Subject: 200 A meter sockets for 120/208 V services

Hello,

We supply electrical contractors and need a ringless meter socket: the outdoor wall box that a plug-in kWh meter goes into, with a cover that keeps the meter in. We would take 20,000 a year at about 60 dollars each.

The meter follows ANSI C12.7. It has four upright blades, 19 x 2.4 mm, 73 mm apart, in rows 72 mm apart. A fifth blade lies level, 36.5 mm left of centre, and needs the neutral. The flange is 176 mm across and seats 11.5 mm in front of the contacts. The glass is 160 mm across and stands about 100 mm forward. The meter must go in and out by hand and stay put with the cover off. The cover must come off over a fitted meter, and lock with a wire seal or a 1/4 inch padlock.

It carries 200 A continuously. Insulation is for 600 V: at least 9.5 mm through air and 14 mm over surfaces from a line to neutral, earth or the other line. Each line has a supply and a load cable, and so does the neutral. Cables are copper or aluminium, 6 AWG to 350 kcmil (4.7 to 17.3 mm bare), tightened to 28 N m. They are stiff and already pulled in, so the fitter must be able to lay them in from the front. The ground wire goes up to 2 AWG (7.4 mm).

Supply normally comes from above in 2 inch NPT conduit. Some sites need 1 to 2-1/2 inch conduit through the back or sides, or up to 3 inch from below.

It hangs in the rain (Type 3R), with its back at least 3 mm off the wall. One person holds it up while screwing it on, so please stay under 8 kg. Our meter spaces allow 325 mm wide, 500 mm high including the top conduit entry, and 170 mm out from the wall without the meter.

Regards,
Purchasing

---

**What the meter and the fitter load**

The meter fixes the middle of the product: four contacts, a fifth at nine o'clock, and a seat for the flange. Three cases size the rest.

- Current: 200 A continuous through each line.
- Cable clamping: 28 N m on an M14 screw gives about 28 / (0.2 x 0.014) = 10 kN. The same 28 N m tries to turn the terminal.
- Seating the meter: I allow 110 N on each of the four main contacts, 440 N in all.

**Fitting six cables round one meter**

| Choice | Alternative | Why it loses |
|---|---|---|
| Line terminals at 45 degrees | Straight out sideways | Their edges would lie 21 mm above and below centre. With 9.5 mm of air, only 23 mm of height is left for an earthed flange support |
| Neutral between the lines | Neutral beside them | Terminals reach 84 mm from centre; adding 9.5 gap, 37 terminal and the present 59 of bending room makes 190. With 145 on the other side, the box is 335 wide, over 325 |
| Lift-off cover | Side hinge | The opening's far edge is 230 mm from the hinge and meets the glass after 5 mm of sideways travel, within 12 degrees |
| Copper jaw with steel spring | One-piece bronze jaw | About 0.3 W lost per copper jaw; bronze at 15 % conductivity loses about 2 W |
| Aluminium lugs | Copper lugs | Five copper lugs add about 1.3 kg, taking 7.1 kg to 8.4 |
| Painted galvanised box | Stainless box | About 5 kg of sheet at several times the price per kilogram |

The lugs clear the supports by about 20 mm. The height allowance goes into bending room: about 105 mm from the upper lugs to the roof.

**Gripping the blades**

Each main jaw is a U of 2 mm copper, 20 long, with both ends turned back inward to a 2.0 mm gap. A 2.4 mm blade spreads it. Two walls carry 200 / (2 x 20 x 2) = 2.5 A/mm2, or 3.1 where the spring's catch holes narrow them. Copper relaxes when warm, so a hardened steel spring supplies an estimated 100 of the 150 N on each side. At a friction of 0.2 that holds 2 x 150 x 0.2 = 60 N per jaw.

The fifth jaw only senses voltage. It is 1.2 mm phosphor bronze and needs no spring. A 12 AWG jumper joins it to the neutral.

**Laying in a stiff cable**

A closed bore would need the cable threaded endwise. Each lug is therefore an open channel 18 mm wide, and a cap slides into grooves over the cable. The 10 kN returns through two walls, 6.5 thick at the groove and engaged over 26.5 mm. Bending at a 4.9 mm lever gives 131 MPa and tension 29, so 160 MPa against about 240 yield for 6061-T6. The floor is worse, 6.4 thick at its serrations: with the thinnest cable pressing on its middle, half the load at a 9.2 mm lever gives 5000 x 9.2 / (30 x 6.4² / 6) = 225 MPa. Both sums take the load as central, but the screw stands 3.5 mm off the line lug's middle. Counting only the 23 mm centred under it, the walls reach 185 MPa and the floor 293, which is over yield. The floor must grow from 7 to 8.5 mm, which gives 192.

The channel's floor lies 18 mm behind the lug's seat on the block. Level with the seat, a backed-off clamp screw would reach 125.5 mm from the back, and the back of the meter's flange is at 119.5.

Caps leave uphill. A spring pin at the lower end of the groove keeps an eased cap from sliding out.

**Keeping the lug from turning**

One M6 screw holds jaw and lug to the block, so the block's walls stop the lug turning. They bear over 18 mm, which makes a couple of at least 28 / 0.018 = 1.6 kN. The block is glass-filled polyester; I estimate just under 100 MPa at the walls' roots with no help from friction, against about 110 flexural strength. Two dowels, 46 apart, pass the torque to the bracket at about 610 N each.

One block design serves both sides, turned half round. The right-hand one carries an unused shelf for the fifth jaw, which saves a mould.

**Rain, wall and seal**

The sides step in by 4 mm and the cover's flanges lie in the step, which is a gutter outside the wall. The cap overlaps the cover by 8 mm. An upturned collar round the top opening sits under the hub. There is no gasket.

Five bosses hold the back 6 mm off the wall. The cover hooks under the cap and rests on a steel tab that passes through it. A pivoted latch swings through the tab, and one 8 mm hole through latch and tab takes the seal or padlock.

**How 20,000 a year are made**

Each box has 28 sheared knockout circles, which points to dies rather than cutting one by one.

| Pieces | Material | Process and what it asks |
|---|---|---|
| Body, bottom, cap, cover | Galvanised DX51D, 1.5 mm | Dies, press brake; the first three spot welded; powder. Ties on every ring, masked threads |
| Bracket | DC01, 1.5 mm | Progressive die, zinc. Collars give thread length |
| Seal tab | Stainless 430 | Progressive die |
| Latch, rivet | Stainless 304 | Die; heading |
| Hub | Aluminium A380 | Die casting, then bored and threaded |
| Blocks | BMC | Compression moulding. Draft, cored middle |
| Lugs, neutral lug, earth lug, lug caps | 6061-T6, tinned | Extruded, sawn, drilled; the neutral lug's screw seat is milled. One section each |
| Jaws, fifth jaw | Copper ETP; phosphor bronze; tinned | Blanked, folded on a multi-slide |
| Jaw springs | C45 | Formed soft, hardened, zinc |
| Nut plates | S235 | Sawn bar, tapped |
| Clamp screws, pressure plates | C10C | Cold headed; the screw's spigot is staked |
| Meter supports | C45 wire, 4 mm | CNC wire bending. One radius |

Bought parts are pan-head screws, an M4 nut, the M8 set screw, spring pins, conical washers, a wave washer, a warning label and the jumper's wire and terminals.

**Building from the back forwards**

1. Weld the tab to the bottom, then bottom and cap to the body; mask the tab and paint.
2. Fit nut plates and springs to the jaws and pins to the lugs; screw lugs and jaws to the blocks, and the fifth jaw, with one end of the jumper under its screw, to the left one.
3. Screw in the bracket, neutral lug and earth lug.
4. Hook in the supports and screw the blocks down over them from the front.
5. Screw the jumper's other end to the neutral lug, then fit the caps with their clamp screws.
6. Add the hub and the warning label, and hang the cover with its latch riveted on.

**Check against the brief**

| Target | Verdict |
|---|---|
| 325 x 500 x 170 mm | Met: 293 x 450 x 151 over cap, hub and seal tab |
| Under 8 kg | Met: 7.1 kg |
| About 60 dollars | Not costed. Galvanised sheet, sawn extrusions and one block mould serve it |
| 20,000 a year | Processes chosen for it |
| 200 A continuous | To be tested for temperature rise |
| 9.5 mm air, 14 mm surface | Air met: over 12, from a lug to the fifth jaw. Surface between the same two is about 15, a thin margin to be measured on first parts |
| Meter's blades and flange | Met: contacts 73 x 72 apart, flange seat 11.5 in front of them |
| Cables laid in from the front | Met: the channels are open once the caps are slid out |
| Cables 4.7 to 17.3 mm | Large end met: 18 wide, 18.5 under the plate. Grip on the smallest to be tested |
| 28 N m | Missed by the lug's floor, at about 293 MPa under the thinnest cable until it is thickened to 8.5 mm. The block's walls have a thin margin: to be tested, and thickened from 8 mm if they crack |
| Ground wire 7.4 mm | Met: 8.5 bore in the terminal and 8.5 wire hole in the floor. A 7 mm hole would send a 2 AWG wire out through a conduit opening. The hole is also the drain, so the Type 3R test has to cover it |
| Meter in and out by hand, stays put | To be tested |
| Cover off over the meter | To be tested. The opening has 5 mm all round, and the foot must be eased down as it swings out |
| Seal or 1/4 inch padlock | Met: 8 mm hole |
| Conduits | Opening sizes met. The 3 inch locknut's edge reaches the floor's rear bend: the flat is 106.5 deep and the locknut 107 across. The floor must be 1 mm deeper and the opening 1 mm further forward, and the seating then tested. Three 350 kcmil cables overfill the 2 inch top entry and must use a larger knockout. The buyer has yet to say whether cables that large must enter from above, which would need a larger hub |
| Type 3R | To be tested |
| Back 3 mm off the wall | Met by the sheet, 4.3 at the tapped collars. Five screw tips come through the back. M5 x 8 bracket screws would end 1 mm off the wall, so the four are M5 x 6, leaving 1 + 2 = 3 mm with nothing to spare. The screw's length tolerance of 0.24 can make that 2.76, so the bosses must grow from 6 to 6.5 mm, and the gap be measured on first parts. An M6 x 16 bonding screw would end 0.5 off, so it is an M6 x 12, leaving 0.5 + 4 = 4.5 with 3 mm of thread engaged |

One hazard stays open: the load-side caps pass close to the earthed supports when they slide out. They are dead once the meter is pulled, unless a generator or solar panels feed back. So the warning label sits by the terminals and tells the fitter to cut off every source and prove the caps dead before loosening them. A label can't keep metal apart, so the supports' legs also need insulating sleeves, which aren't in the model yet.

The model below leaves out the warning label, which is a sticker.

design.py (build123d, millimetres) builds the pieces and their assembly, and ends with product, the parts list, where each made piece names the folder of its shop programs. Its other words: bodies: what moves as one, the first standing still; joins: how the copies of a body hold; joints: a tree, each at 0 in the pose drawn; after: joints that move first; holds_by: the pair that keeps a setting, or hand, or load; flexible: thin and springy; stops: copies that meet at the end of a range; order: each copy with the way it comes from, and how far; show: about six seconds of the product at work; stands: false if it is held, hung or bolted down; mounted: what a wall, door or bench holds; comes_out: pulls right out; yearly: how many are made in a year; spec: the ratings, loads, sizes and flows of such a product; turn: leaves its place by turning; tools: tool points with their payload; harnesses: wires and cables with their ends, holds and runs, cut to length.

FILE: design.py
"""Five-jaw 200 A ringless meter socket.

Sizes are given as seen from the front: x to the right, y up, z out from the back of the box.
"""
from math import cos, degrees, radians, sin, sqrt

from build123d import *


# Enclosure
T, R = 1.5, 1.5  # sheet, inner bend radius
RO = T + R
WIDTH, HEIGHT, DEPTH = 290, 418, 124
BODY_LOW, BODY_HIGH = 6, HEIGHT - RO
PAINT = 0.2  # room for the coat between the sides and the cover
STEP, STEP_Z, STEP_ANGLE = 4, 99, 45  # the sides step in, and make a gutter behind the cover's flanges
DIMPLE_D, DIMPLE_H, DIMPLE_Y, DIMPLE_Z = 3, 1.5, (174, 272), 109.5  # they centre the cover
METER_Y = 227
BOSS_X, BOSS_LOW, BOSS_HIGH = 111, 52, 377
BOSS_D, BOSS_H, BOSS_R = 20, 6, 1.5
BOSS_HOLE = 8
BOSSES = [(x, BOSS_LOW) for x in (-BOSS_X, BOSS_X)] + [(x, BOSS_HIGH) for x in (-BOSS_X, 0, BOSS_X)]
RIB_PITCH, RIB_L, RIB_W, RIB_H = 124, 196, 4, 1.5
KNOCKOUT = (75, 63, 50, 44, 35)  # NEMA conduit holes, 2-1/2 to 1 inch
KNOCKOUT_Y, KNOCKOUT_Z = 75, 53
FLOOR_KNOCKOUTS = {-91: KNOCKOUT[1:], 0: (91, *KNOCKOUT[:-1]), 91: KNOCKOUT[1:]}  # to 2 inch, and 3 inch in the middle
FLOOR_KNOCKOUT_Z = 57  # room for a 3 inch locknut of 107
KNOCKOUT_STEP, SHEAR, TIE = 1, 0.1, 3  # the sheared line is drawn as a hairline, which the paint seals
MOUNT_X, MOUNT_Y = 53.5, 26  # bracket screws
PIPS = [(x, y) for x in (-74, 74) for y in (-MOUNT_Y, MOUNT_Y)] + [(0, -18.5), (0, 18.5)]
PIP_D, PIP_H = 3, 0.6
COLLARS, COLLAR_H = [(0, 0, 6)] + [(x, y, 5) for x in (-MOUNT_X, MOUNT_X) for y in (-MOUNT_Y, MOUNT_Y)], 1.7  # tapped
WELD_Y, WELD_X, WELD_Z = 18, 66, (15, 91)
BOTTOM_Y, BOTTOM_DEPTH, BOTTOM_FLANGE = BODY_LOW - T, 114, 21
DRAIN_D, DRAIN_X, DRAIN_Z = 8.5, 56, 16  # also lets in the earth wire
CAP_DEPTH, SKIRT, SEAM = 129, 17, 0.5
CAP_Z = CAP_DEPTH / 2 - T
COVER_WIDTH, COVER_FLANGE = WIDTH - 1, 20
COVER_LAP, COVER_SWING = 8, 12  # under the cap; swung out by so many degrees, the opening drops that far over the meter's glass
COVER_HEIGHT = HEIGHT - SKIRT + COVER_LAP
NOTCH_W, NOTCH_DEPTH = 60, 13  # in the lower flange, round the seal tab and a 3 inch fitting
RIM_D, RIM_H, OPENING = 184, 6, 170  # passes a meter's glass of 160 and holds its flange of 176
HUB_OPENING, HUB_COLLAR, HUB_BOLTS = 64, 2.5, 66
HUB_FLANGE, HUB_T, HUB_D, HUB_H, HUB_THROAT, HUB_STOP = 82, 4, 70, 32, 52.5, 8
HUB_THREAD, HUB_PITCH, HUB_TAPER = 60.1, 25.4 / 11.5, 1 / 16  # 2 inch NPT, drawn plain at the major diameter of its mouth
HUB_RELIEF_D, HUB_RELIEF, HUB_ROOF = 60.5, 4, 3.2

# Latch
TAB_W, TAB_T, TAB_LEG = 44, 2, 23
TAB_TOP, TAB_REACH = 23.5, 21
TAB_SLOT_X, TAB_SLOT_Z, TAB_SLOT_L, TAB_SLOT_W = -8.5, 0.5, 18, 3
SEAL_X, SEAL_Z, SEAL_D = 12, 12, 8  # one hole through ear and tab, for a wire seal or a 1/4 inch padlock
LATCH_DROP, LATCH_R, LATCH_OPEN, EAR_W = 9, 7, 90, 16
BOLT_IN, BOLT_OUT, BOLT_SWEEP = 16, 25, 75  # the latch's curved bolt
PIVOT_X, PIVOT_Y = -26, TAB_TOP + LATCH_DROP
EAR_X = SEAL_X - PIVOT_X
STOP_D, STOP_H = 5, 0.9  # the open latch's stop
STOP_X, STOP_Y = PIVOT_X - LATCH_R - STOP_D / 2, PIVOT_Y + 30
RIVET_HEAD, RIVET_SHOULDER, RIVET_TAIL, RIVET_HEAD_H, RIVET_SET = 11, 6.2, 4, 2, 6
RIVET_GRIP = T + 0.7  # the latch and its wave washer, pressed down from 1.6
RIVET_TAIL_L = T + T * (RIVET_SET / RIVET_TAIL) ** 2

# Socket
JAW_X, JAW_Y, JAW_Z = 73 / 2, 72 / 2, 108
BRACKET_W, BRACKET_L, BRACKET_WING, VALLEY, HAT_X, HAT_Z = 164, 90, 27, 38, 47, 21
BLOCK_W, BLOCK_L, BLOCK_H, BLOCK_KEY, BLOCK_FLOOR, BLOCK_SCREW_Y = 23, 99, 50, 6, 8, 14
HEAD_BACK, HEAD_FRONT, HEAD_WALL, HEAD_INSIDE, POCKET_PLAY = 22, 14.5, 8, 20, 0.15  # the block's heads wall the tangs in
MOUTH_L, MOUTH_FLARE = 4, 2  # the walls flare before they end, so that a tang bears clear of the head's edge
DOWEL_D, DOWEL_H, DOWEL_Y = 7, 2, 23  # on the block's foot
SEAT_Z = HAT_Z + BLOCK_H
LUG_L, LUG_ANGLE, TANG_T, TANG_END, TANG_HOLE, LUG_REACH, LUG_DROP = 30, 45, 7, 7.5, 6.2, 34, 18
CHANNEL, LUG_WALL, LUG_FLOOR = 18, 9.5, 7  # cables of 6 AWG to 350 kcmil, at 28 N m
TROUGH, SERRATION, SERRATION_PITCH = 3.5, 0.6, 2
SLIDER_Z, SLIDER_T, TONGUE_W, TONGUE_T, SLIDE_PLAY = 22.5, 14, 3, 4, 0.3
LUG_TOP = SLIDER_Z + SLIDER_T
PIN_D, PIN_L, PIN_WALL, PIN_SLOT, CAP_STOP = 2, 10, 0.4, 0.24, 3.5  # a spring pin shuts the lower end of a groove, so far in
PIN_X, PIN_IN, PIN_Z = CHANNEL / 2 + PIN_L, CAP_STOP - PIN_D / 2, SLIDER_Z + TONGUE_T / 2
NEUTRAL_L, NEUTRAL_FLOOR, BOND_SEAT, BOND_BORE, JUMPER_X, JUMPER_TAP = 2 * (LUG_L + CAP_STOP), 12.5, 7.5, 12.5, -14.5, 7
NEUTRAL_Z = 2 * T + NEUTRAL_FLOOR
LUG_PINS = {s: (LUG_REACH + PIN_X, s * (PIN_IN - LUG_L / 2), PIN_Z - LUG_DROP) for s in (1, -1)}  # for the right and the left of the socket
NEUTRAL_PIN = (PIN_X, PIN_IN - NEUTRAL_L / 2, PIN_Z)
CLAMP_D, CLAMP_PITCH, CLAMP_L, CLAMP_KEY, CLAMP_SOCKET, SPIGOT = 14, 1.5, 32, 8, 10, 6.5
PLATE_D, PLATE_T, PLATE_NOSE, PLATE_SINK = 17, 4, 3.2, 1.2  # its nose nests in the trough
SPIGOT_L = PLATE_T + 0.5
JAW_T, JAW_R, JAW_L, JAW_GAP, JAW_LEAF, JAW_HOLE = 2, 2.5, 20, 2, 14, 6.4  # half-hard strip
JAW_W = JAW_GAP + 4 * (JAW_T + JAW_R)
JAW_H, JAW_FOOT_R = JAW_Z - SEAT_Z - TANG_T, 1.6
KEY_D, KEY_H, KEY_Y, KEY_HOLE = 3, 1.2, 6.5, 2  # two half-sheared keys set the jaw square on its lug
SPRING_T, SPRING_R, SPRING_W, SPRING_ARM, SPRING_Z, SPRING_FREE = 1.2, 1.8, 14, 13, 19, 4  # presses with 100 N a side on a blade
CATCH_D, CATCH_H, CATCH_HOLE, CATCH_IN, GUIDE_W, GUIDE_L, GUIDE_R, GUIDE_ANGLE = 3, 0.4, 4, JAW_L / 2, 8, 5, 3, 30
NUT_W, NUT_L, NUT_T = 12, 20, 6
WASHER_D, WASHER_T = 14, 1.5
FIFTH_T, FIFTH_R, FIFTH_L, FIFTH_GAP, FIFTH_SCREW, FIFTH_HOLE, FIFTH_TAIL = 1.2, 2.4, 16, 0.6, 17, 4.2, 22
FIFTH_W = FIFTH_GAP + 4 * (FIFTH_T + FIFTH_R)
FIFTH_Z = SEAT_Z + BLOCK_KEY
WIRE_D, WIRE_R, WIRE_Y, HOOK_X, SUPPORT_X, SUPPORT_Y, SUPPORT_Z = 4, 6, 7, 28, 78, 24, 117.5
HOOK_SLOT = (WIRE_R + 2.4, WIRE_D + 0.4)
EARTH_X, EARTH_W, EARTH_TANG, EARTH_H, EARTH_HEAD, EARTH_SET_X, EARTH_BORE, EARTH_BORE_Z = 94, 15, 5, 25.5, 14, 14, 8.5, 13
EARTH_HOLE, EARTH_SET_L, EARTH_SET_Z, EARTH_PEG, EARTH_PEG_H = 6.6, 16, 11.5, 4, 0.9  # the hole sits over the bracket's collar
EARTH_PEGS = [(EARTH_X + s * (EARTH_W + EARTH_PEG + 0.2) / 2, -EARTH_SET_X - 3) for s in (1, -1)]  # they keep the lug from turning
CLEAR = {4: 4.5, 5: 5.5, 6: 6.6}
PAN_HEAD = {4: (8, 3.1), 5: (9.5, 3.7), 6: (12, 4.6)}  # ISO 7045

UP = (Align.CENTER, Align.CENTER, Align.MIN)
DOWN = (Align.CENTER, Align.CENTER, Align.MAX)
FOOT = (Align.CENTER, Align.MIN)


def jaw_run(t, r, foot_r, width, height):
    return [(width / 2 - t - foot_r, 90, foot_r), (height - 2 * t - r - foot_r, 180, r), (JAW_LEAF, 0, 0)]


# Bent sections, from the middle outward: (flat, bend angle, inner radius)
STEP_FLAT = (STEP - (R + RO) * (1 - cos(radians(STEP_ANGLE)))) / sin(radians(STEP_ANGLE))
STEP_END = STEP_Z + (R + RO) * sin(radians(STEP_ANGLE)) + STEP_FLAT * cos(radians(STEP_ANGLE))
BODY_FRONT = DEPTH - T - PAINT
BODY_RUN = [(WIDTH / 2 - RO, 90, R), (STEP_Z - RO, STEP_ANGLE, R), (STEP_FLAT, -STEP_ANGLE, R), (BODY_FRONT - STEP_END, 0, 0)]
HAT_WALL = HAT_Z - T - 2 * RO
BRACKET_RUN = [(VALLEY / 2 - R, 90, R), (HAT_WALL, -90, R), (HAT_X - VALLEY / 2 - 2 * RO, -90, R),
               (HAT_WALL, 90, R), (BRACKET_W / 2 - HAT_X - R, 0, 0)]
JAW_RUN = jaw_run(JAW_T, JAW_R, JAW_FOOT_R, JAW_W, JAW_H)
FIFTH_RUN = jaw_run(FIFTH_T, FIFTH_R, FIFTH_R, FIFTH_W, JAW_Z - FIFTH_Z)
SPRING_RUN = [(JAW_W / 2 - SPRING_R, 90, SPRING_R), (SPRING_ARM, 0, 0)]
GUIDE_RUN = [(SPRING_W / 2 + SPRING_T, -GUIDE_ANGLE, GUIDE_R), (GUIDE_L, 0, 0)]
TAB_RUN = [(DEPTH + TAB_REACH - BOTTOM_DEPTH - 2 * TAB_T, 90, TAB_T), (TAB_LEG - 2 * TAB_T, 0, 0)]
SUPPORT_HALF = [(HOOK_X, WIRE_Y, 9), *[(x, WIRE_Y, HAT_Z + WIRE_D / 2) for x in (HOOK_X, 52)],
                *[(x, WIRE_Y, 2 * T + WIRE_D / 2) for x in (60, SUPPORT_X)], (SUPPORT_X, SUPPORT_Y, SUPPORT_Z)]  # each leg stands on the bracket's foot
SUPPORT_PATH = SUPPORT_HALF + [(85, 0, SUPPORT_Z)] + [(x, -y, z) for x, y, z in reversed(SUPPORT_HALF)]


def strip(t, run, both=False):
    """Section of a bent strip that starts at the origin, lying on the x axis."""
    with BuildSketch() as section:
        with BuildLine():
            at, way = Vector(0, t / 2), Vector(1, 0)
            for flat, angle, r in run:
                if flat:
                    at = Line(at, at + way * flat) @ 1
                if angle:
                    at = JernArc(at, way, r + t / 2, angle) @ 1
                    way = way.rotate(Axis.Z, angle)
        trace(line_width=t)
        if both:
            mirror(about=Plane.YZ)
    return section.sketch


def ties(sizes):
    """Of each ring of a knockout: diameter, way to its tie, the tie's width, and the angle at which it is tipped."""
    return [(d, 90 * (i % 2), TIE if d == min(sizes) else d / 6, (-1) ** i * degrees(KNOCKOUT_STEP / d)) for i, d in enumerate(sizes)]


def knockout(sizes):
    """Rings and disc in a sheet on z = 0, sheared through but for their ties, and pushed in and out by turns."""
    with BuildPart() as nest:
        place = Location()
        for (d, way, tie, tip), inner in zip(ties(sizes), (*sizes[1:], 0)):
            hinge = Rot(0, 0, way) * Pos(sqrt(d ** 2 - tie ** 2) / 2, 0, T / 2)
            with Locations(place * hinge):
                Box(T, tie, T)
            place *= hinge * Rot(0, tip, 0) * hinge.inverse()
            with BuildSketch(Plane(place)):
                Circle(d / 2 - SHEAR)
                if inner:
                    Circle(inner / 2, mode=Mode.SUBTRACT)
            extrude(amount=T)
    return nest.part


def emboss(length, width, height):
    """The outside of a dimple, rib or boss under z = 0, by the sizes of its top."""
    with BuildPart() as bump:
        with BuildSketch(-Plane.XY):
            if length > width:
                SlotOverall(length + 2 * height, width + 2 * height)
            else:
                Circle(width / 2 + height)
        extrude(amount=height, taper=45)
    return bump.part


def flange(length, height, ear=0):
    """A flange along x, bent up from the edge of a plate that lies toward -y; its ears close the corners."""
    with BuildPart() as wall:
        with BuildSketch(Plane.YZ):
            add(strip(T, [(0, 90, R), (height - RO, 0, 0)]))
        extrude(amount=length / 2, both=True)
        with Locations((0, RO - T / 2, RO)):
            Box(length + 2 * ear, T, height - RO, align=UP)
    return wall.part


def make_body():
    """Back and sides."""
    down = (0, -1, 0)
    knockouts = [Plane((0, KNOCKOUT_Y, 0), down)] + [Plane((s * WIDTH / 2, KNOCKOUT_Y, KNOCKOUT_Z), down, (-s, 0, 0)) for s in (1, -1)]
    dimples = [Plane((s * (WIDTH / 2 - STEP), y, DIMPLE_Z), down, (-s, 0, 0)) for s in (1, -1) for y in DIMPLE_Y]
    ribs = [(0, METER_Y + s * RIB_PITCH / 2) for s in (1, -1)]
    with BuildPart() as body:
        with BuildSketch(Plane.XZ.offset(-BODY_HIGH)):
            add(strip(T, BODY_RUN, both=True))
        extrude(amount=BODY_HIGH - BODY_LOW)
        for places, length, width, height in ((BOSSES, BOSS_D, BOSS_D, BOSS_H), (ribs, RIB_L, RIB_W, RIB_H), (dimples, DIMPLE_D, DIMPLE_D, DIMPLE_H)):
            bump = emboss(length, width, height)
            with Locations(*places):
                add(bump.fillet(BOSS_R, bump.faces().sort_by(Axis.Z)[0].edges()))
                add(Pos(0, 0, T) * bump, mode=Mode.SUBTRACT)
        with Locations(*BOSSES):
            Hole(BOSS_HOLE / 2)
        with Locations(*knockouts):
            Cylinder(KNOCKOUT[0] / 2, T, align=UP, mode=Mode.SUBTRACT)
            add(knockout(KNOCKOUT))
        with Locations((0, METER_Y)):
            for x, y, d in COLLARS:
                with Locations((x, y)):
                    Cylinder((d + T) / 2, COLLAR_H, align=DOWN)
                    Hole(d / 2)
            with Locations(*PIPS):
                Cylinder(PIP_D / 2, T + PIP_H, align=UP)
                Cylinder(PIP_D / 2, PIP_H, align=UP, mode=Mode.SUBTRACT)
        for s in (1, -1):  # marks of the spot welds
            with Locations(*[Location((s * WIDTH / 2, WELD_Y, z), (0, -90 * s, 0)) for z in WELD_Z], (s * WELD_X, WELD_Y)):
                Cone(2.5, 1.5, 0.15, align=UP, mode=Mode.SUBTRACT)
    return body.part


def make_bottom():
    """Underside on z = 0; the back of the box is y = 0, the front toward -y. The side flanges end at the step."""
    span, back, front = WIDTH - 2 * T - 2 * RO, -T - RO, RO - BOTTOM_DEPTH
    with BuildPart() as bottom:
        with Locations((0, (back + front) / 2)):
            Box(span, back - front, T, align=UP)
        with Locations((0, back), Location((0, front), 180)):
            add(flange(span - 2 * T, BOTTOM_FLANGE))
        with Locations(*[Location((s * span / 2, (back - T - STEP_Z) / 2), -90 * s) for s in (1, -1)]):
            add(flange(STEP_Z + back - T, BOTTOM_FLANGE))
        for x, sizes in FLOOR_KNOCKOUTS.items():
            with Locations((x, -FLOOR_KNOCKOUT_Z)):
                Hole(sizes[0] / 2)
                add(knockout(sizes))
        with Locations((DRAIN_X, -DRAIN_Z)):
            Cylinder((DRAIN_D + T) / 2, COLLAR_H, align=DOWN)
            Hole(DRAIN_D / 2)
    return bottom.part


def make_cap():
    """Upside down: the weather face is z = 0."""
    span, deep = WIDTH - 2 * R, CAP_DEPTH - 2 * RO
    with BuildPart() as cap:
        Box(span, deep, T, align=UP)
        with PolarLocations(deep / 2, 2, 90):
            add(flange(span, SKIRT, RO), rotation=(0, 0, -90))
        with PolarLocations(span / 2, 2):
            add(flange(deep, SKIRT, R - SEAM), rotation=(0, 0, -90))
        Cylinder((HUB_OPENING + T) / 2, HUB_COLLAR, align=DOWN)
        Hole(HUB_OPENING / 2)
        with GridLocations(HUB_BOLTS, HUB_BOLTS, 2, 2):
            Cylinder((5 + T) / 2, 2 * T, align=UP)
            Hole(5 / 2)
    return cap.part


def make_cover():
    """Face down: the weather face is z = 0, the lower edge y = 0."""
    span, tall = COVER_WIDTH - 2 * RO, COVER_HEIGHT - RO
    with BuildPart() as cover:
        with Locations((0, RO + tall / 2)):
            Box(span, tall, T, align=UP)
            with PolarLocations(span / 2, 2):
                add(flange(tall, COVER_FLANGE, R - SEAM), rotation=(0, 0, -90))
        split(bisect_by=Plane.XZ.offset(-COVER_HEIGHT))
        with Locations(Location((0, RO), 180)):
            add(flange(span, COVER_FLANGE, RO))
        with Locations((0, 0, COVER_FLANGE)):
            Box(NOTCH_W, 2 * T, NOTCH_DEPTH, align=DOWN, mode=Mode.SUBTRACT)
        for z, mode in ((0, Mode.ADD), (T, Mode.SUBTRACT)):
            with Locations((0, METER_Y, z)):
                Cone(RIM_D / 2, RIM_D / 2 + RIM_H, RIM_H, align=DOWN, mode=mode)
            with Locations((-STOP_X, STOP_Y, z)):
                Cylinder(STOP_D / 2, STOP_H, align=DOWN, mode=mode)
        with BuildSketch():
            with Locations((0, METER_Y)):
                Circle(OPENING / 2)
            with Locations((0, TAB_TOP - T)):
                SlotCenterToCenter(TAB_W, 2 * T)
            with Locations((-PIVOT_X, PIVOT_Y)):
                Circle(RIVET_TAIL / 2 + 0.05)
        extrude(amount=RIM_H, both=True, mode=Mode.SUBTRACT)
    return cover.part


def make_seal_tab():
    """Upside down; the tongue's tip is y = 0."""
    with BuildPart() as tab:
        with BuildSketch(Plane.YZ):
            add(strip(TAB_T, TAB_RUN))
        extrude(amount=TAB_W / 2, both=True)
        fillet(tab.edges().filter_by(Axis.Z).group_by(Axis.Y)[0], 3)
        with BuildSketch():
            with Locations((-TAB_SLOT_X, TAB_REACH - TAB_SLOT_Z)):
                SlotOverall(TAB_SLOT_L, TAB_SLOT_W)
            with Locations((-SEAL_X, TAB_REACH - SEAL_Z)):
                Circle(SEAL_D / 2)
        extrude(amount=TAB_T, mode=Mode.SUBTRACT)
    return tab.part


def latch_plate():
    """The latch without its ear, about the pivot."""
    with BuildSketch() as plate:
        Circle(BOLT_OUT)
        Circle(BOLT_IN, mode=Mode.SUBTRACT)
        Polygon((0, 0), Vector(4 * BOLT_OUT, 0).rotate(Axis.Z, -BOLT_SWEEP), (4 * BOLT_OUT, 0), align=None, mode=Mode.INTERSECT)
        with Locations((0, LATCH_R)):
            Rectangle(EAR_X + EAR_W / 2, LATCH_R + LATCH_DROP - RO, align=(Align.MIN, Align.MAX))
        Circle(LATCH_R)
        fillet(plate.vertices().filter_by_position(Axis.Y, -BOLT_OUT, -LATCH_DROP) + plate.vertices().group_by(Axis.X)[-1].sort_by(Axis.Y)[-1:], 3)
        fillet(plate.vertices().filter_by_position(Axis.Y, RO - LATCH_DROP - 0.1, RO - LATCH_DROP + 0.1).sort_by(Axis.X)[:-1], 1)
    return plate.sketch


def make_latch():
    """The bolt swings down through the seal tab; the ear comes to lie on the tab, hole over hole."""
    with BuildPart() as latch:
        extrude(latch_plate(), amount=T)
        Hole(RIVET_SHOULDER / 2 + 0.1)
        with Locations(Location((EAR_X, RO - LATCH_DROP), 180)):
            add(flange(EAR_W, TAB_REACH))
        fillet(latch.edges().filter_by(Axis.Y).group_by(Axis.Z)[-1], 3)
        with Locations((EAR_X, -LATCH_DROP, SEAL_Z)):
            Cylinder(SEAL_D / 2, 2 * T, rotation=(90, 0, 0), mode=Mode.SUBTRACT)
    return latch.part


def make_latch_rivet(staked=True):
    """The shoulder bears on the cover at z = 0."""
    with BuildPart() as rivet:
        Cylinder(RIVET_SHOULDER / 2, RIVET_GRIP, align=UP)
        with Locations((0, 0, RIVET_GRIP)):
            Cylinder(RIVET_HEAD / 2, RIVET_HEAD_H, align=UP)
        fillet(rivet.edges().sort_by(Axis.Z)[-1], 1)
        Cylinder(RIVET_TAIL / 2, T if staked else RIVET_TAIL_L, align=DOWN)
        if staked:
            with Locations((0, 0, -T)):
                Cylinder(RIVET_SET / 2, T, align=DOWN)
    return rivet.part


def make_hub(machined=True):
    deep = HUB_H - HUB_STOP
    with BuildPart() as hub:
        with BuildSketch():
            RectangleRounded(HUB_FLANGE, HUB_FLANGE, 8)
        extrude(amount=HUB_T, taper=2)
        Cone(HUB_D / 2 + 1, HUB_D / 2, HUB_H, align=UP)
        fillet(hub.edges().filter_by(GeomType.CIRCLE).filter_by_position(Axis.Z, HUB_T - 0.1, HUB_H).filter_by(lambda e: e.radius > 10), 1)
        Cone(HUB_OPENING / 2 + 2.5, HUB_OPENING / 2 + 1.5, HUB_ROOF, align=UP, mode=Mode.SUBTRACT)  # over the cap's collar
        fillet(hub.edges().filter_by_position(Axis.Z, HUB_ROOF - 0.1, HUB_ROOF + 0.1), 1)
        Cone(HUB_THROAT / 2 + 0.6, HUB_THROAT / 2, HUB_STOP, align=UP, mode=Mode.SUBTRACT)
        with GridLocations(HUB_BOLTS, HUB_BOLTS, 2, 2):
            Cone(CLEAR[5] / 2 + 0.3, CLEAR[5] / 2, HUB_T, align=UP, mode=Mode.SUBTRACT)
        with Locations((0, 0, HUB_STOP)):
            if machined:
                Cylinder(HUB_THREAD / 2, deep, align=UP, mode=Mode.SUBTRACT)
                Cylinder(HUB_RELIEF_D / 2, HUB_RELIEF, align=UP, mode=Mode.SUBTRACT)
            else:
                Cone(26.9, 27.7, deep, align=UP, mode=Mode.SUBTRACT)
    return hub.part


def make_bracket():
    with BuildPart() as bracket:
        with BuildSketch(Plane.XZ):
            add(strip(T, BRACKET_RUN, both=True))
        extrude(amount=BRACKET_L / 2, both=True)
        with Locations((BRACKET_W / 2, 0)):  # wing for the earth lug
            Box(BRACKET_WING, BRACKET_L, T, align=(Align.MIN, Align.CENTER, Align.MIN))
        with Locations((EARTH_X, 0)):
            Cylinder((5 + T) / 2, 2 * T, align=UP)
            Hole(5 / 2)
        with Locations(*EARTH_PEGS):
            Cylinder(EARTH_PEG / 2, T + EARTH_PEG_H, align=UP)
            Cylinder(EARTH_PEG / 2, EARTH_PEG_H, align=UP, mode=Mode.SUBTRACT)
        with Locations((0, 0, HAT_Z - T)), GridLocations(2 * JAW_X, 2 * BLOCK_SCREW_Y, 2, 2):
            Cylinder((5 + T) / 2, 2 * T, align=DOWN)
        with BuildSketch():
            Circle(CLEAR[6] / 2)
            with GridLocations(2 * MOUNT_X, 2 * MOUNT_Y, 2, 2):
                Circle(CLEAR[5] / 2)
            with Locations(*PIPS):
                Circle(PIP_D / 2 + 0.3)
            with GridLocations(2 * JAW_X, 2 * BLOCK_SCREW_Y, 2, 2):
                Circle(5 / 2)
            with GridLocations(2 * JAW_X, 2 * DOWEL_Y, 2, 2):
                Circle(DOWEL_D / 2 + 0.05)
            with GridLocations(2 * HOOK_X + WIRE_D, 2 * WIRE_Y, 2, 2):
                SlotOverall(*HOOK_SLOT)
        extrude(amount=HAT_Z, mode=Mode.SUBTRACT)
    return bracket.part


def make_block():
    """The lugs' seat is z = 0, and the mould parts there; +x is outward."""
    lugs = [Location((0, s * JAW_Y), s * LUG_ANGLE) for s in (1, -1)]
    along = (Align.MIN, Align.CENTER)
    side = LUG_L / 2 + POCKET_PLAY
    wall = [(-TANG_END - POCKET_PLAY, side), (HEAD_FRONT - MOUTH_L, side), (HEAD_FRONT + MOUTH_L, side + MOUTH_FLARE)]
    with BuildPart() as block:
        with BuildSketch():
            RectangleRounded(BLOCK_W, BLOCK_L, 7)
        extrude(amount=-BLOCK_H, taper=1)
        with BuildSketch():
            RectangleRounded(BLOCK_W, 2 * JAW_Y, 1)
        extrude(amount=BLOCK_KEY, taper=1)
        with BuildSketch() as heads:
            with Locations(*[lug * Pos(-HEAD_BACK, 0) for lug in lugs]):
                Rectangle(HEAD_BACK + HEAD_FRONT, LUG_L + 2 * HEAD_WALL, align=along)
            split(bisect_by=Plane.YZ.offset(-HEAD_INSIDE))
            fillet(heads.vertices(), 2)
        extrude(amount=BLOCK_KEY, taper=1)
        extrude(heads.sketch, amount=BLOCK_FLOOR, dir=(0, 0, -1), taper=1)
        with BuildSketch():  # pockets that stop the lugs turning
            with Locations(*lugs):
                Polygon(*[(x, -y) for x, y in wall], *reversed(wall), align=None)
        extrude(amount=BLOCK_KEY, taper=-1, mode=Mode.SUBTRACT)
        with Locations((0, 0, -BLOCK_H)), GridLocations(0, 2 * DOWEL_Y, 1, 2):
            Cone(DOWEL_D / 2 - 0.04, DOWEL_D / 2, DOWEL_H, align=DOWN)
        with BuildSketch():  # shelf for the fifth jaw
            RectangleRounded(FIFTH_TAIL + 2, 14.5, 1.5, align=along)
        extrude(amount=BLOCK_KEY, taper=1)
        with BuildSketch(Plane.XY.offset(BLOCK_KEY)):
            with Locations((FIFTH_SCREW - 1, 0)), GridLocations(0, 11, 1, 2):
                RectangleRounded(12, 2.4, 0.6)
        extrude(amount=2, taper=2)
        with BuildSketch(Plane.XY.offset(-BLOCK_H)):
            RectangleRounded(14, 11, 2)
        extrude(amount=BLOCK_H, taper=1, mode=Mode.SUBTRACT)
        with BuildSketch(Plane.XY.offset(-BLOCK_H)):  # grooves for the meter support
            with GridLocations(0, 2 * WIRE_Y, 1, 2):
                Rectangle(2 * BLOCK_W, WIRE_D + 0.5)
        extrude(amount=WIRE_D, taper=2, mode=Mode.SUBTRACT)
        with GridLocations(0, 2 * JAW_Y, 1, 2):
            Cone(TANG_HOLE / 2 + 0.1, TANG_HOLE / 2, BLOCK_FLOOR, align=DOWN, mode=Mode.SUBTRACT)
            with Locations((0, 0, -BLOCK_FLOOR)):
                Cone(WASHER_D / 2 + 1.2, WASHER_D / 2 + 0.5, BLOCK_H - BLOCK_FLOOR, align=DOWN, mode=Mode.SUBTRACT)
        with Locations((0, 0, BLOCK_FLOOR - BLOCK_H)), GridLocations(0, 2 * BLOCK_SCREW_Y, 1, 2):
            Cone(CLEAR[5] / 2 + 0.1, CLEAR[5] / 2, BLOCK_FLOOR, align=DOWN, mode=Mode.SUBTRACT)
            Cone(5, 5.5, BLOCK_H - BLOCK_FLOOR + BLOCK_KEY, align=UP, mode=Mode.SUBTRACT)
        with Locations((FIFTH_SCREW, 0)):
            Cone(CLEAR[4] / 2, CLEAR[4] / 2 + 0.1, BLOCK_KEY, align=UP, mode=Mode.SUBTRACT)
    return block.part


def make_jaw():
    with BuildPart() as jaw:
        with BuildSketch(Plane.XZ):
            add(strip(JAW_T, JAW_RUN, both=True))
        extrude(amount=JAW_L / 2, both=True)
        Cylinder(JAW_HOLE / 2, JAW_T, align=UP, mode=Mode.SUBTRACT)
        for z, mode in ((0, Mode.ADD), (JAW_T, Mode.SUBTRACT)):
            with Locations((0, 0, z)), GridLocations(0, 2 * KEY_Y, 1, 2):
                Cylinder(KEY_D / 2, KEY_H, align=DOWN, mode=mode)
        with Locations((0, JAW_L / 2 - CATCH_IN, SPRING_Z)), PolarLocations(JAW_W / 2 - JAW_T / 2, 2):
            Cylinder(CATCH_HOLE / 2, JAW_T, rotation=(0, 90, 0), mode=Mode.SUBTRACT)
    return jaw.part


def make_jaw_spring():
    """Its back lies on z = 0; the blade guide points to +y."""
    with BuildPart() as spring:
        with BuildSketch(Plane.XZ):
            add(strip(SPRING_T, SPRING_RUN, both=True))
        extrude(amount=SPRING_W / 2, both=True)
        with BuildSketch(Plane.YZ):
            add(strip(SPRING_T, GUIDE_RUN))
        extrude(amount=GUIDE_W / 2, both=True)
        for x, mode in ((JAW_W / 2, Mode.ADD), (JAW_W / 2 + SPRING_T, Mode.SUBTRACT)):
            with Locations((0, 0, SPRING_T + SPRING_R + CATCH_IN)), PolarLocations(x, 2):
                Cone(CATCH_D / 2 + CATCH_H, CATCH_D / 2, CATCH_H, rotation=(0, -90, 0), align=UP, mode=mode)
    return spring.part


def make_nut_plate():
    with BuildPart() as nut:
        Box(NUT_W, NUT_L, NUT_T, align=UP)
        Hole(6 / 2)
    return nut.part


def make_fifth_jaw():
    """The tail points to +y."""
    with BuildPart() as jaw:
        with BuildSketch(Plane.XZ):
            add(strip(FIFTH_T, FIFTH_RUN, both=True))
        extrude(amount=FIFTH_L / 2, both=True)
        with BuildSketch() as tail:
            Rectangle(2 * FIFTH_RUN[0][0], FIFTH_TAIL, align=FOOT)
            fillet(tail.vertices().group_by(Axis.Y)[-1], 2)
            with Locations((0, FIFTH_SCREW)):
                Circle(FIFTH_HOLE / 2, mode=Mode.SUBTRACT)
        extrude(amount=FIFTH_T)
    return jaw.part


def channel(floor, corner):
    """Section of a lay-in terminal, about the middle of its floor."""
    with BuildSketch() as section:
        with Locations((0, -floor)):
            Rectangle(CHANNEL + 2 * LUG_WALL, floor + LUG_TOP, align=FOOT)
        fillet(section.vertices().group_by(Axis.Y)[0], corner)
        with BuildSketch(mode=Mode.SUBTRACT) as way:
            Rectangle(CHANNEL, LUG_TOP, align=FOOT)
            chamfer(way.vertices().group_by(Axis.Y)[0], TROUGH)
            with GridLocations(SERRATION_PITCH, 0, 5, 1):
                RegularPolygon(SERRATION, 4)
        with Locations((0, SLIDER_Z - SLIDE_PLAY)):
            Rectangle(CHANNEL + 2 * TONGUE_W, TONGUE_T + SLIDE_PLAY, align=FOOT, mode=Mode.SUBTRACT)
        fillet(section.vertices().filter_by_position(Axis.Y, 2, LUG_TOP), 0.4)
    return section.sketch


def lug_section():
    with BuildSketch() as section:
        with Locations((LUG_REACH, -LUG_DROP)):
            add(channel(LUG_FLOOR, 6))
        with Locations((-TANG_END, 0)):
            Rectangle(TANG_END + LUG_REACH - CHANNEL / 2 - LUG_WALL, TANG_T, align=Align.MIN)
        fillet(section.vertices().filter_by_position(Axis.X, -TANG_END, LUG_REACH - CHANNEL / 2 - LUG_WALL + 0.1).filter_by_position(Axis.Y, 0, TANG_T), 1)
    return section.sketch


def neutral_section():
    return channel(NEUTRAL_FLOOR, 2)


def slider_section():
    with BuildSketch() as section:
        Rectangle(CHANNEL + 2 * (TONGUE_W - SLIDE_PLAY), TONGUE_T, align=FOOT)
        Rectangle(CHANNEL - 2 * SLIDE_PLAY, SLIDER_T, align=FOOT)
        fillet(section.vertices(), 0.4)
    return section.sketch


def earth_section():
    with BuildSketch() as section:
        with Locations((-7, 0)):
            Rectangle(EARTH_SET_X + 7, EARTH_TANG, align=Align.MIN)
        with Locations((EARTH_SET_X, 0)):
            Rectangle(EARTH_HEAD, EARTH_H, align=FOOT)
        fillet(section.vertices(), 0.8)
    return section.sketch


def make_lug():
    with BuildPart() as lug:
        with BuildSketch(Plane.XZ):
            add(lug_section())
        extrude(amount=LUG_L / 2, both=True)
        Hole(TANG_HOLE / 2)
        with PolarLocations(KEY_Y, 4, LUG_ANGLE), Locations((0, 0, TANG_T)):
            Cylinder(KEY_D / 2 + 0.05, KEY_HOLE, align=DOWN, mode=Mode.SUBTRACT)
        with Locations(*LUG_PINS.values()):
            Cylinder(PIN_D / 2, PIN_L, rotation=(0, 90, 0), align=DOWN, mode=Mode.SUBTRACT)
    return lug.part


def make_neutral_lug():
    with BuildPart() as lug:
        with BuildSketch(Plane.XZ):
            add(neutral_section())
        extrude(amount=NEUTRAL_L / 2, both=True)
        Hole(CLEAR[6] / 2)
        with Locations((0, 0, BOND_SEAT - NEUTRAL_FLOOR)):
            Cylinder(BOND_BORE / 2, CHANNEL, align=UP, mode=Mode.SUBTRACT)
        with Locations((JUMPER_X, 0, LUG_TOP)):
            Cylinder(4 / 2, JUMPER_TAP, align=DOWN, mode=Mode.SUBTRACT)
        with Locations(NEUTRAL_PIN):
            Cylinder(PIN_D / 2, PIN_L, rotation=(0, 90, 0), align=DOWN, mode=Mode.SUBTRACT)
    return lug.part


def make_lug_cap():
    with BuildPart() as cap:
        with BuildSketch(Plane.XZ):
            add(slider_section())
        extrude(amount=LUG_L / 2, both=True)
        Hole(CLAMP_D / 2)
    return cap.part


def make_clamp_screw(staked=True):
    """The shoulder bears on the pressure plate at z = 0."""
    with BuildPart() as screw:
        Cylinder(CLAMP_D / 2, CLAMP_L, align=UP)
        chamfer(screw.edges().filter_by(GeomType.CIRCLE), 0.8)
        with BuildSketch(Plane.XY.offset(CLAMP_L)):
            RegularPolygon(CLAMP_KEY / 2, 6, major_radius=False)
        extrude(amount=-CLAMP_SOCKET, mode=Mode.SUBTRACT)
        Cylinder(SPIGOT / 2, PLATE_T if staked else SPIGOT_L, align=DOWN)
        if staked:
            with Locations((0, 0, -PLATE_T)):
                Cone(SPIGOT / 2 + PLATE_SINK, SPIGOT / 2, PLATE_SINK, align=UP)
    return screw.part


def make_pressure_plate():
    with BuildPart() as plate:
        Cylinder(PLATE_D / 2, PLATE_T, align=UP)
        chamfer(plate.edges().sort_by(Axis.Z)[0], PLATE_NOSE)
        Hole(SPIGOT / 2 + 0.05)
        Cone(SPIGOT / 2 + 0.05 + PLATE_SINK, SPIGOT / 2 + 0.05, PLATE_SINK, align=UP, mode=Mode.SUBTRACT)
    return plate.part


def make_meter_support():
    with BuildPart() as support:
        with BuildLine() as path:
            FilletPolyline(*SUPPORT_PATH, radius=WIRE_R)
        with BuildSketch(Plane(SUPPORT_PATH[0])):
            Circle(WIRE_D / 2)
        sweep(path=path.wire())
    return support.part


def make_earth_lug():
    with BuildPart() as lug:
        with BuildSketch(Plane.XZ):
            add(earth_section())
        extrude(amount=EARTH_W / 2, both=True)
        Hole(EARTH_HOLE / 2)
        with Locations((EARTH_SET_X, 0, EARTH_BORE_Z)):
            Cylinder(EARTH_BORE / 2, EARTH_HEAD + 2, rotation=(0, 90, 0), mode=Mode.SUBTRACT)
            Cylinder(8 / 2, EARTH_H, align=UP, mode=Mode.SUBTRACT)
    return lug.part


def make_screw(d, length):
    head, high = PAN_HEAD[d]
    with BuildPart() as screw:
        Cylinder(head / 2, high, align=UP)
        fillet(screw.edges().sort_by(Axis.Z)[-1], 0.5 * high)
        Cylinder(d / 2, length, align=DOWN)
        chamfer(screw.edges().sort_by(Axis.Z)[0], 0.12 * d)
        with Locations((0, 0, high)), PolarLocations(0, 2, 0, 180):
            Box(d, 0.2 * d, 0.6 * high, align=DOWN, mode=Mode.SUBTRACT)
    return screw.part


def make_set_screw():
    with BuildPart() as screw:
        Cylinder(8 / 2, EARTH_SET_L, align=DOWN)
        chamfer(screw.edges().sort_by(Axis.Z)[0], 0.6)
        with BuildSketch():
            RegularPolygon(2, 6, major_radius=False)
        extrude(amount=-6.2, mode=Mode.SUBTRACT)
    return screw.part


def make_nut():
    with BuildPart() as nut:
        with BuildSketch():
            RegularPolygon(7 / 2, 6, major_radius=False, rotation=30)
            Circle(4 / 2, mode=Mode.SUBTRACT)
        extrude(amount=3.2)
    return nut.part


def make_stop_pin():
    with BuildPart() as pin:
        Cylinder(PIN_D / 2, PIN_L, align=DOWN)
        chamfer(pin.edges().filter_by(GeomType.CIRCLE), PIN_WALL / 2)
        Hole(PIN_D / 2 - PIN_WALL)
        with Locations((PIN_D / 2, 0)):
            Box(PIN_D, PIN_SLOT, PIN_L, align=DOWN, mode=Mode.SUBTRACT)
    return pin.part


def make_washer(d, t):
    with BuildPart() as washer:  # drawn pressed flat
        Cylinder(d / 2, t, align=UP)
        Hole(3.2)
    return washer.part

# Places
BOX = Location(Plane((0, 0, 0), x_dir=(0, -1, 0), z_dir=(-1, 0, 0)))
SOCKET = BOX * Pos(0, METER_Y)
FLOOR = BOX * Location((0, BOTTOM_Y, 0), (-90, 0, 0))
ROOF = BOX * Location((0, HEIGHT, CAP_Z), (-90, 0, 0))
PIVOT = BOX * Pos(PIVOT_X, PIVOT_Y, DEPTH)
EARTH = SOCKET * Location((EARTH_X, 0, 2 * T), -90)
FIFTH = SOCKET * Location((-JAW_X, 0, FIFTH_Z), 90)
JUMPER_JAW = FIFTH * Pos(0, FIFTH_SCREW, FIFTH_T)
JUMPER_LUG = SOCKET * Pos(JUMPER_X, 0, NEUTRAL_Z + LUG_TOP)
JUMPER_WAY = [(-78, 0, 68), (-66, -22, 38), (-56, -60, 28), (-26, -66, 36), (JUMPER_X - 2, -42, 54)]  # round the block's end, under the lug
CORNERS = [(1, 1), (1, -1), (-1, 1), (-1, -1)]
SIDES = [SOCKET, SOCKET * Rot(0, 0, 180)]
SEATS = [SOCKET * Pos(sx * JAW_X, sy * JAW_Y, SEAT_Z) for sx, sy in CORNERS]
LUGS = [seat * Rot(0, 0, sy * (90 - sx * LUG_ANGLE)) for seat, (sx, sy) in zip(SEATS, CORNERS)]
JAWS = [seat * Location((0, 0, TANG_T), 90 - 90 * sy) for seat, (sx, sy) in zip(SEATS, CORNERS)]
TERMINALS = [lug * Location((LUG_REACH, 0, -LUG_DROP), 90 - 90 * sx) * Pos(0, CAP_STOP) for lug, (sx, sy) in zip(LUGS, CORNERS)]
TERMINALS += [SOCKET * Pos(0, s * LUG_L / 2, NEUTRAL_Z) for s in (1, -1)]  # each cap slides out uphill, toward +y
PINS = [lug * Location(LUG_PINS[sx], (0, 90, 0)) for lug, (sx, sy) in zip(LUGS, CORNERS)] + [SOCKET * Pos(0, 0, NEUTRAL_Z) * Location(NEUTRAL_PIN, (0, 90, 0))]

if __name__ == "__main__":
    block, support, lug, pin, jaw, spring = make_block(), make_meter_support(), make_lug(), make_stop_pin(), make_jaw(), make_jaw_spring()
    nut_plate, washer, slider, clamp, plate = make_nut_plate(), make_washer(WASHER_D, WASHER_T), make_lug_cap(), make_clamp_screw(), make_pressure_plate()
    m5x6, m5x8, m5x12, m6x25 = make_screw(5, 6), make_screw(5, 8), make_screw(5, 12), make_screw(6, 25)
    assembly = Compound(children=[
        BOX * make_body(),  # Body-1
        FLOOR * make_bottom(),  # Bottom-1
        ROOF * Rot(180, 0, 0) * make_cap(),  # Cap-1
        BOX * Location((0, 0, DEPTH), (0, 180, 0)) * make_cover(),  # Cover-1
        BOX * Location((0, TAB_TOP, DEPTH + TAB_REACH), (90, 0, 180)) * make_seal_tab(),  # Seal tab-1
        PIVOT * make_latch(),  # Latch-1
        PIVOT * Pos(0, 0, T) * make_washer(12, 0.5),  # Wave washer-1
        PIVOT * make_latch_rivet(),  # Latch rivet-1
        ROOF * make_hub(),  # Hub-1
        *[ROOF * Pos(sx * HUB_BOLTS / 2, sy * HUB_BOLTS / 2, HUB_T) * m5x8 for sx, sy in CORNERS],  # Hub screw
        SOCKET * Pos(0, 0, T) * make_bracket(),  # Bracket-1
        *[SOCKET * Pos(sx * MOUNT_X, sy * MOUNT_Y, 2 * T) * m5x6 for sx, sy in CORNERS],  # Bracket screw
        *[side * support for side in SIDES],  # Meter support
        *[side * Pos(JAW_X, 0, SEAT_Z) * block for side in SIDES],  # Block
        *[SOCKET * Pos(sx * JAW_X, sy * BLOCK_SCREW_Y, HAT_Z + BLOCK_FLOOR) * m5x12 for sx, sy in CORNERS],  # Block screw
        *[place * lug for place in LUGS],  # Lug
        *[place * pin for place in PINS],  # Stop pin
        *[place * jaw for place in JAWS],  # Jaw
        *[place * Location((0, JAW_L / 2 + SPRING_R + SPRING_T, SPRING_Z), (90, 0, 0)) * spring for place in JAWS],  # Jaw spring
        *[place * Pos(0, 0, JAW_T) * nut_plate for place in JAWS],  # Nut plate
        *[seat * Pos(0, 0, -BLOCK_FLOOR - WASHER_T) * washer for seat in SEATS],  # Conical washer
        *[seat * Location((0, 0, -BLOCK_FLOOR - WASHER_T), (180, 0, 0)) * m6x25 for seat in SEATS],  # Jaw screw
        FIFTH * make_fifth_jaw(),  # Fifth jaw-1
        JUMPER_JAW * make_screw(4, 12),  # Fifth jaw screw-1
        FIFTH * Location((0, FIFTH_SCREW, -BLOCK_KEY), (180, 0, 90)) * make_nut(),  # Fifth jaw nut-1
        SOCKET * Pos(0, 0, NEUTRAL_Z) * make_neutral_lug(),  # Neutral lug-1
        SOCKET * Pos(0, 0, 2 * T + BOND_SEAT) * make_screw(6, 12),  # Bonding screw-1
        JUMPER_LUG * make_screw(4, 6),  # Jumper screw-1
        *[place * Pos(0, 0, SLIDER_Z) * slider for place in TERMINALS],  # Lug cap
        *[place * Pos(0, 0, PLATE_T) * clamp for place in TERMINALS],  # Clamp screw
        *[place * plate for place in TERMINALS],  # Pressure plate
        EARTH * make_earth_lug(),  # Earth lug-1
        EARTH * Pos(0, 0, EARTH_TANG) * m5x6,  # Earth lug screw-1
        EARTH * Pos(EARTH_SET_X, 0, EARTH_SET_Z + EARTH_SET_L) * make_set_screw(),  # Earth set screw-1
    ])


def at(place, x=0, y=0, z=0):
    """A point of a place, in the product's frame."""
    return [round(v, 3) for v in (place * Pos(x, y, z)).position]


def way(place, x=0, y=0, z=0):
    """A direction of a place, in the product's frame."""
    return [round(v, 5) for v in (place * Pos(x, y, z)).position - place.position]


def made(name, material, finish, **more):
    return {name: {"folder": name.lower().replace(" ", "_"), "material": material, "finish": finish, **more}}


def thread(d, pitch, start, end, male=False):
    return {"male": male, "d": d, "pitch": pitch, "from": start, "to": end}


def put(*copies, towards, travel):
    return {"put": list(copies), "from": towards, "travel": travel}


def copies(name, count):
    return [f"{name}-{i + 1}" for i in range(count)]


STEEL, GREY, ALUMINIUM = "galvanised steel DX51D", "#c4cac8 paint", "aluminium 6061-T6"
OUT, IN, ABOVE, BELOW = way(BOX, z=1), way(BOX, z=-1), way(BOX, y=1), way(BOX, y=-1)
CLAMP_OPEN = 360 * (SLIDER_Z - PLATE_T) / CLAMP_PITCH
EARTH_OPEN = 360 * (EARTH_H - EARTH_SET_Z) / 1.25
COVER_HINGE, COVER_DROP = at(BOX, 0, COVER_HEIGHT, DEPTH - T), COVER_LAP + 0.5
LUG_NAMES = copies("Lug", 4) + 2 * ["Neutral lug-1"]
CAP_RESTS = copies("Stop pin", 4) + ["Lug cap-6", "Stop pin-5"]
CAP_OUT = 4 * [LUG_L - CAP_STOP] + 2 * [2 * LUG_L + CAP_STOP]

product = {
    "name": "Five-jaw 200 A meter socket",
    "yearly": 20000,
    "pieces": {
        **made("Body", STEEL, GREY), **made("Bottom", STEEL, GREY), **made("Cap", STEEL, GREY), **made("Cover", STEEL, GREY),
        **made("Seal tab", "stainless steel 430", "stainless steel"),
        **made("Latch", "stainless steel 304", "stainless steel"),
        **made("Latch rivet", "stainless steel 304", "stainless steel", set=True),
        **made("Hub", "aluminium A380", GREY),
        **made("Bracket", "steel DC01", "zinc steel"),
        **made("Meter support", "steel C45", "zinc steel"),
        **made("Block", "BMC", "black plastic"),  # glass-filled polyester, electrical grade, V0
        **made("Lug", ALUMINIUM, "tin"), **made("Neutral lug", ALUMINIUM, "tin"), **made("Earth lug", ALUMINIUM, "tin"),
        **made("Lug cap", ALUMINIUM, "tin", threads=[thread(CLAMP_D, CLAMP_PITCH, [0, 0, 0], [0, 0, SLIDER_T])]),
        **made("Clamp screw", "cold-heading steel C10C", "zinc steel", set=True, threads=[thread(CLAMP_D, CLAMP_PITCH, [0, 0, 0], [0, 0, CLAMP_L], True)]),
        **made("Pressure plate", "cold-heading steel C10C", "tin"),
        **made("Jaw", "copper ETP", "tin"),
        **made("Jaw spring", "steel C45", "zinc steel"),
        **made("Nut plate", "mild steel S235", "zinc steel"),
        **made("Fifth jaw", "phosphor bronze", "tin"),
        "Hub screw": {"bought": "ISO7045 M5x8"}, "Bracket screw": {"bought": "ISO7045 M5x6"}, "Earth lug screw": {"bought": "ISO7045 M5x6"},
        "Block screw": {"bought": "ISO7045 M5x12"}, "Jaw screw": {"bought": "ISO7045 M6x25"}, "Bonding screw": {"bought": "ISO7045 M6x12"},
        "Fifth jaw screw": {"bought": "ISO7045 M4x12"}, "Fifth jaw nut": {"bought": "ISO4032 M4"}, "Jumper screw": {"bought": "ISO7045 M4x6"},
        "Earth set screw": {"bought": "ISO4026 M8x16"},
        "Stop pin": {"bought": "slotted spring pin ISO 8752 2 x 10, heavy duty, 2.82 kN", "material": "spring steel", "finish": "zinc steel", "grams": 0.146, "flexible": True},
        "Wave washer": {"bought": "DIN137 M6", "material": "stainless spring steel 301", "finish": "stainless steel"},
        "Conical washer": {"bought": "conical spring washer DIN 6796 M6", "material": "spring steel", "finish": "zinc steel", "grams": 1.4},
    },
    "bodies": {
        "box": ["Body-1"], "cover": ["Cover-1", "Latch rivet-1", "Wave washer-1"], "latch": ["Latch-1"], "earth screw": ["Earth set screw-1"],
        **{f"cap {i}": [f"Lug cap-{i}"] for i in range(1, 7)},
        **{f"screw {i}": [f"Clamp screw-{i}", f"Pressure plate-{i}"] for i in range(1, 7)},  # the plate swivels on its spigot
    },
    "joins": [
        ["Bottom-1", "Body-1", "weld"], ["Cap-1", "Body-1", "weld"], ["Seal tab-1", "Bottom-1", "weld"],  # spot welds
        ["Latch rivet-1", "Cover-1", "stake"],
        *[[f"Jaw spring-{i}", f"Jaw-{i}", "snap"] for i in range(1, 5)],
        *[[pin, lug, "press"] for pin, lug in zip(copies("Stop pin", 5), LUG_NAMES)],
        *[[f"Clamp screw-{i}", f"Pressure plate-{i}", "stake"] for i in range(1, 7)],
    ],
    "joints": [
        # Latch and tab hold the cover only when it is shut; once swung out it is in the hand, and is carried off forward
        {"name": "cover", "type": "turn-slide", "on": "box", "moves": "cover", "at": COVER_HINGE, "axis": way(BOX * Rot(-COVER_SWING, 0, 0), y=-1), "about": way(BOX, x=-1),
         "range": {"slide": [0, COVER_DROP], "turn": [0, COVER_SWING]}, "after": {"latch": LATCH_OPEN, "cover.turn": COVER_SWING},
         "comes_out": True, "holds_by": ["Latch-1", "Seal tab-1"]},
        # The wave washer keeps the latch where it is put; a seal through ear and tab locks it
        {"name": "latch", "type": "hinge", "on": "cover", "moves": "latch", "at": at(PIVOT), "axis": OUT, "range": [0, LATCH_OPEN],
         "holds_by": ["Wave washer-1", "Latch-1"]},
        # An eased cap rests on its stop pin, and the upper neutral cap on the lower one
        *[{"name": f"cap {i}", "type": "slide", "on": "box", "moves": f"cap {i}", "at": at(place, z=SLIDER_Z), "axis": way(place, y=1),
           "range": [0, out], "after": {f"screw {i}": CLAMP_OPEN, **({"screw 5": CLAMP_OPEN, "cap 5": out} if i == 6 else {})}, "comes_out": True,
           "holds_by": [f"Pressure plate-{i}", name]} for i, (place, name, out) in enumerate(zip(TERMINALS, LUG_NAMES, CAP_OUT), 1)],
        *[{"name": f"screw {i}", "type": "screw", "on": f"cap {i}", "moves": f"screw {i}", "at": at(place), "axis": OUT,
           "pitch": CLAMP_PITCH, "range": [0, CLAMP_OPEN]} for i, place in enumerate(TERMINALS, 1)],
        {"name": "earth screw", "type": "screw", "on": "box", "moves": "earth screw", "at": at(EARTH, EARTH_SET_X), "axis": OUT,
         "pitch": 1.25, "range": [0, EARTH_OPEN], "comes_out": True},
    ],
    "stops": [
        {"joint": "latch", "at": 0, "between": ["Latch-1", "Seal tab-1"]},
        {"joint": "latch", "at": LATCH_OPEN, "between": ["Latch-1", "Cover-1"]},
        *[{"joint": f"cap {i}", "at": 0, "between": [f"Lug cap-{i}", rest]} for i, rest in enumerate(CAP_RESTS, 1)],
        *[{"joint": f"screw {i}", "at": CLAMP_OPEN, "between": [f"Pressure plate-{i}", f"Lug cap-{i}"]} for i in range(1, 7)],
    ],
    "order": [
        {"put": ["Body-1"]},
        {"group": "bottom", "steps": [{"put": ["Bottom-1"]}, put("Seal tab-1", towards=OUT, travel=20)]},
        put("@bottom", towards=BELOW, travel=40),
        put("Cap-1", towards=ABOVE, travel=30),
        *[{"group": f"jaw {i}", "steps": [
            {"put": [f"Jaw-{i}"]},
            put(f"Nut plate-{i}", towards=way(place, y=1), travel=30),
            put(f"Jaw spring-{i}", towards=way(place, y=1), travel=25)]} for i, place in enumerate(JAWS, 1)],
        *[{"group": f"lug {i}", "steps": [{"put": [lug]}, put(f"Stop pin-{i}", towards=way(place, z=1), travel=12)]} for i, (lug, place) in enumerate(zip(LUG_NAMES, PINS), 1)],
        *[{"group": f"block {b}", "steps": [
            {"put": [f"Block-{b}"]},
            put(f"@lug {i}", towards=OUT, travel=40), put(f"@lug {i + 1}", towards=OUT, travel=40),
            put(f"@jaw {i}", towards=OUT, travel=20), put(f"@jaw {i + 1}", towards=OUT, travel=20),
            put(f"Conical washer-{i}", f"Conical washer-{i + 1}", towards=IN, travel=50),
            put(f"Jaw screw-{i}", f"Jaw screw-{i + 1}", towards=IN, travel=75),
            *([put("Fifth jaw-1", towards=OUT, travel=40), put("Fifth jaw screw-1", towards=OUT, travel=50),
               put("Fifth jaw nut-1", towards=IN, travel=60)] if b == 2 else [])]} for b, i in ((1, 1), (2, 3))],
        put("Bracket-1", towards=OUT, travel=140),
        put(*copies("Bracket screw", 4), towards=OUT, travel=140),
        put("@lug 5", towards=OUT, travel=140),
        put("Bonding screw-1", towards=OUT, travel=145),
        {"group": "earth", "steps": [{"put": ["Earth lug-1"]}, put("Earth set screw-1", towards=OUT, travel=20)]},
        put("@earth", towards=OUT, travel=140),
        put("Earth lug screw-1", towards=OUT, travel=140),
        put(*copies("Meter support", 2), towards=OUT, travel=140),
        put("@block 1", towards=OUT, travel=130), put("@block 2", towards=OUT, travel=130),
        put(*copies("Block screw", 4), towards=OUT, travel=130),
        put("Jumper screw-1", towards=OUT, travel=100),
        *[{"group": f"cap {i}", "steps": [
            {"put": [f"Lug cap-{i}"]}, put(f"Clamp screw-{i}", towards=OUT, travel=40), put(f"Pressure plate-{i}", towards=IN, travel=10)]} for i in range(1, 7)],
        # The caps go in with their screws backed off, which are then run down
        *[{"put": [f"@cap {i + 1}"], "path": [way(TERMINALS[i], y=CAP_OUT[i] + 2), way(BOX, z=130)]} for i in reversed(range(6))],
        put("Hub-1", towards=ABOVE, travel=20),
        put(*copies("Hub screw", 4), towards=ABOVE, travel=45),
        # The latch is riveted to the cover on the bench, and stands open while the cover is hung
        {"put": ["Cover-1"], "turn": {"at": COVER_HINGE, "axis": way(BOX, x=-1), "angle": COVER_SWING}, "path": [way(BOX, y=-COVER_DROP), way(BOX, z=130)]},
        {**put("Latch-1", towards=OUT, travel=30), "turn": {"at": at(PIVOT), "axis": OUT, "angle": BOLT_SWEEP}},
        put("Wave washer-1", towards=OUT, travel=30),
        put("Latch rivet-1", towards=OUT, travel=30),
    ],
    "show": [
        {"move": {"latch": LATCH_OPEN}, "seconds": 1},
        {"move": {"cover.turn": COVER_SWING}, "seconds": 0.8},
        {"move": {"cover.slide": COVER_DROP}, "seconds": 0.8},
        {"move": {"screw 5": CLAMP_OPEN}, "seconds": 1.5},
        {"move": {"cap 5": CAP_OUT[4]}, "seconds": 0.8},
    ],
    "harnesses": [{
        "name": "Neutral jumper", "after": "Jumper screw-1",
        "ends": {"jaw": {"on": "Fifth jaw-1", "by": "ring M4", "at": at(JUMPER_JAW), "out": way(BOX, x=-1), "row": OUT},
                 "neutral": {"on": "Neutral lug-1", "by": "ring M4", "at": at(JUMPER_LUG), "out": BELOW, "row": OUT}},
        "runs": [{"via": ["jaw", 188, *[at(SOCKET, *p) for p in JUMPER_WAY], "neutral"], "dressed": True}],
        "wires": [["N", "jaw.1", "neutral.1", "AWG12 white 600 V", 5]],
    }],
    "spec": {
        "volts": 600, "amps": 200, "hz": 60, "ka": 10, "watts_lost": 12, "ip": 14, "grams": 7100,  # Type 3R, with a meter in
        "mates": [["Hub-1", "NPT 2"], ["Jaw-1", "socket meter"]],
        # The seal is cut first; the line jaws stay live unless the utility cuts the supply
        "swap": {"pull": OUT, "grip": "Cover-1", "release": "latch", "live": True, "tools": True},
        "loads": [*[{"joint": f"screw {i}", "newton_metres": 28} for i in (1, 2)], {"on": "Jaw-1", "newtons": 110, "way": IN}, {"joint": "latch", "newtons": 30}],
    },
    "stands": False,
    "mounted": ["Body-1"],
}
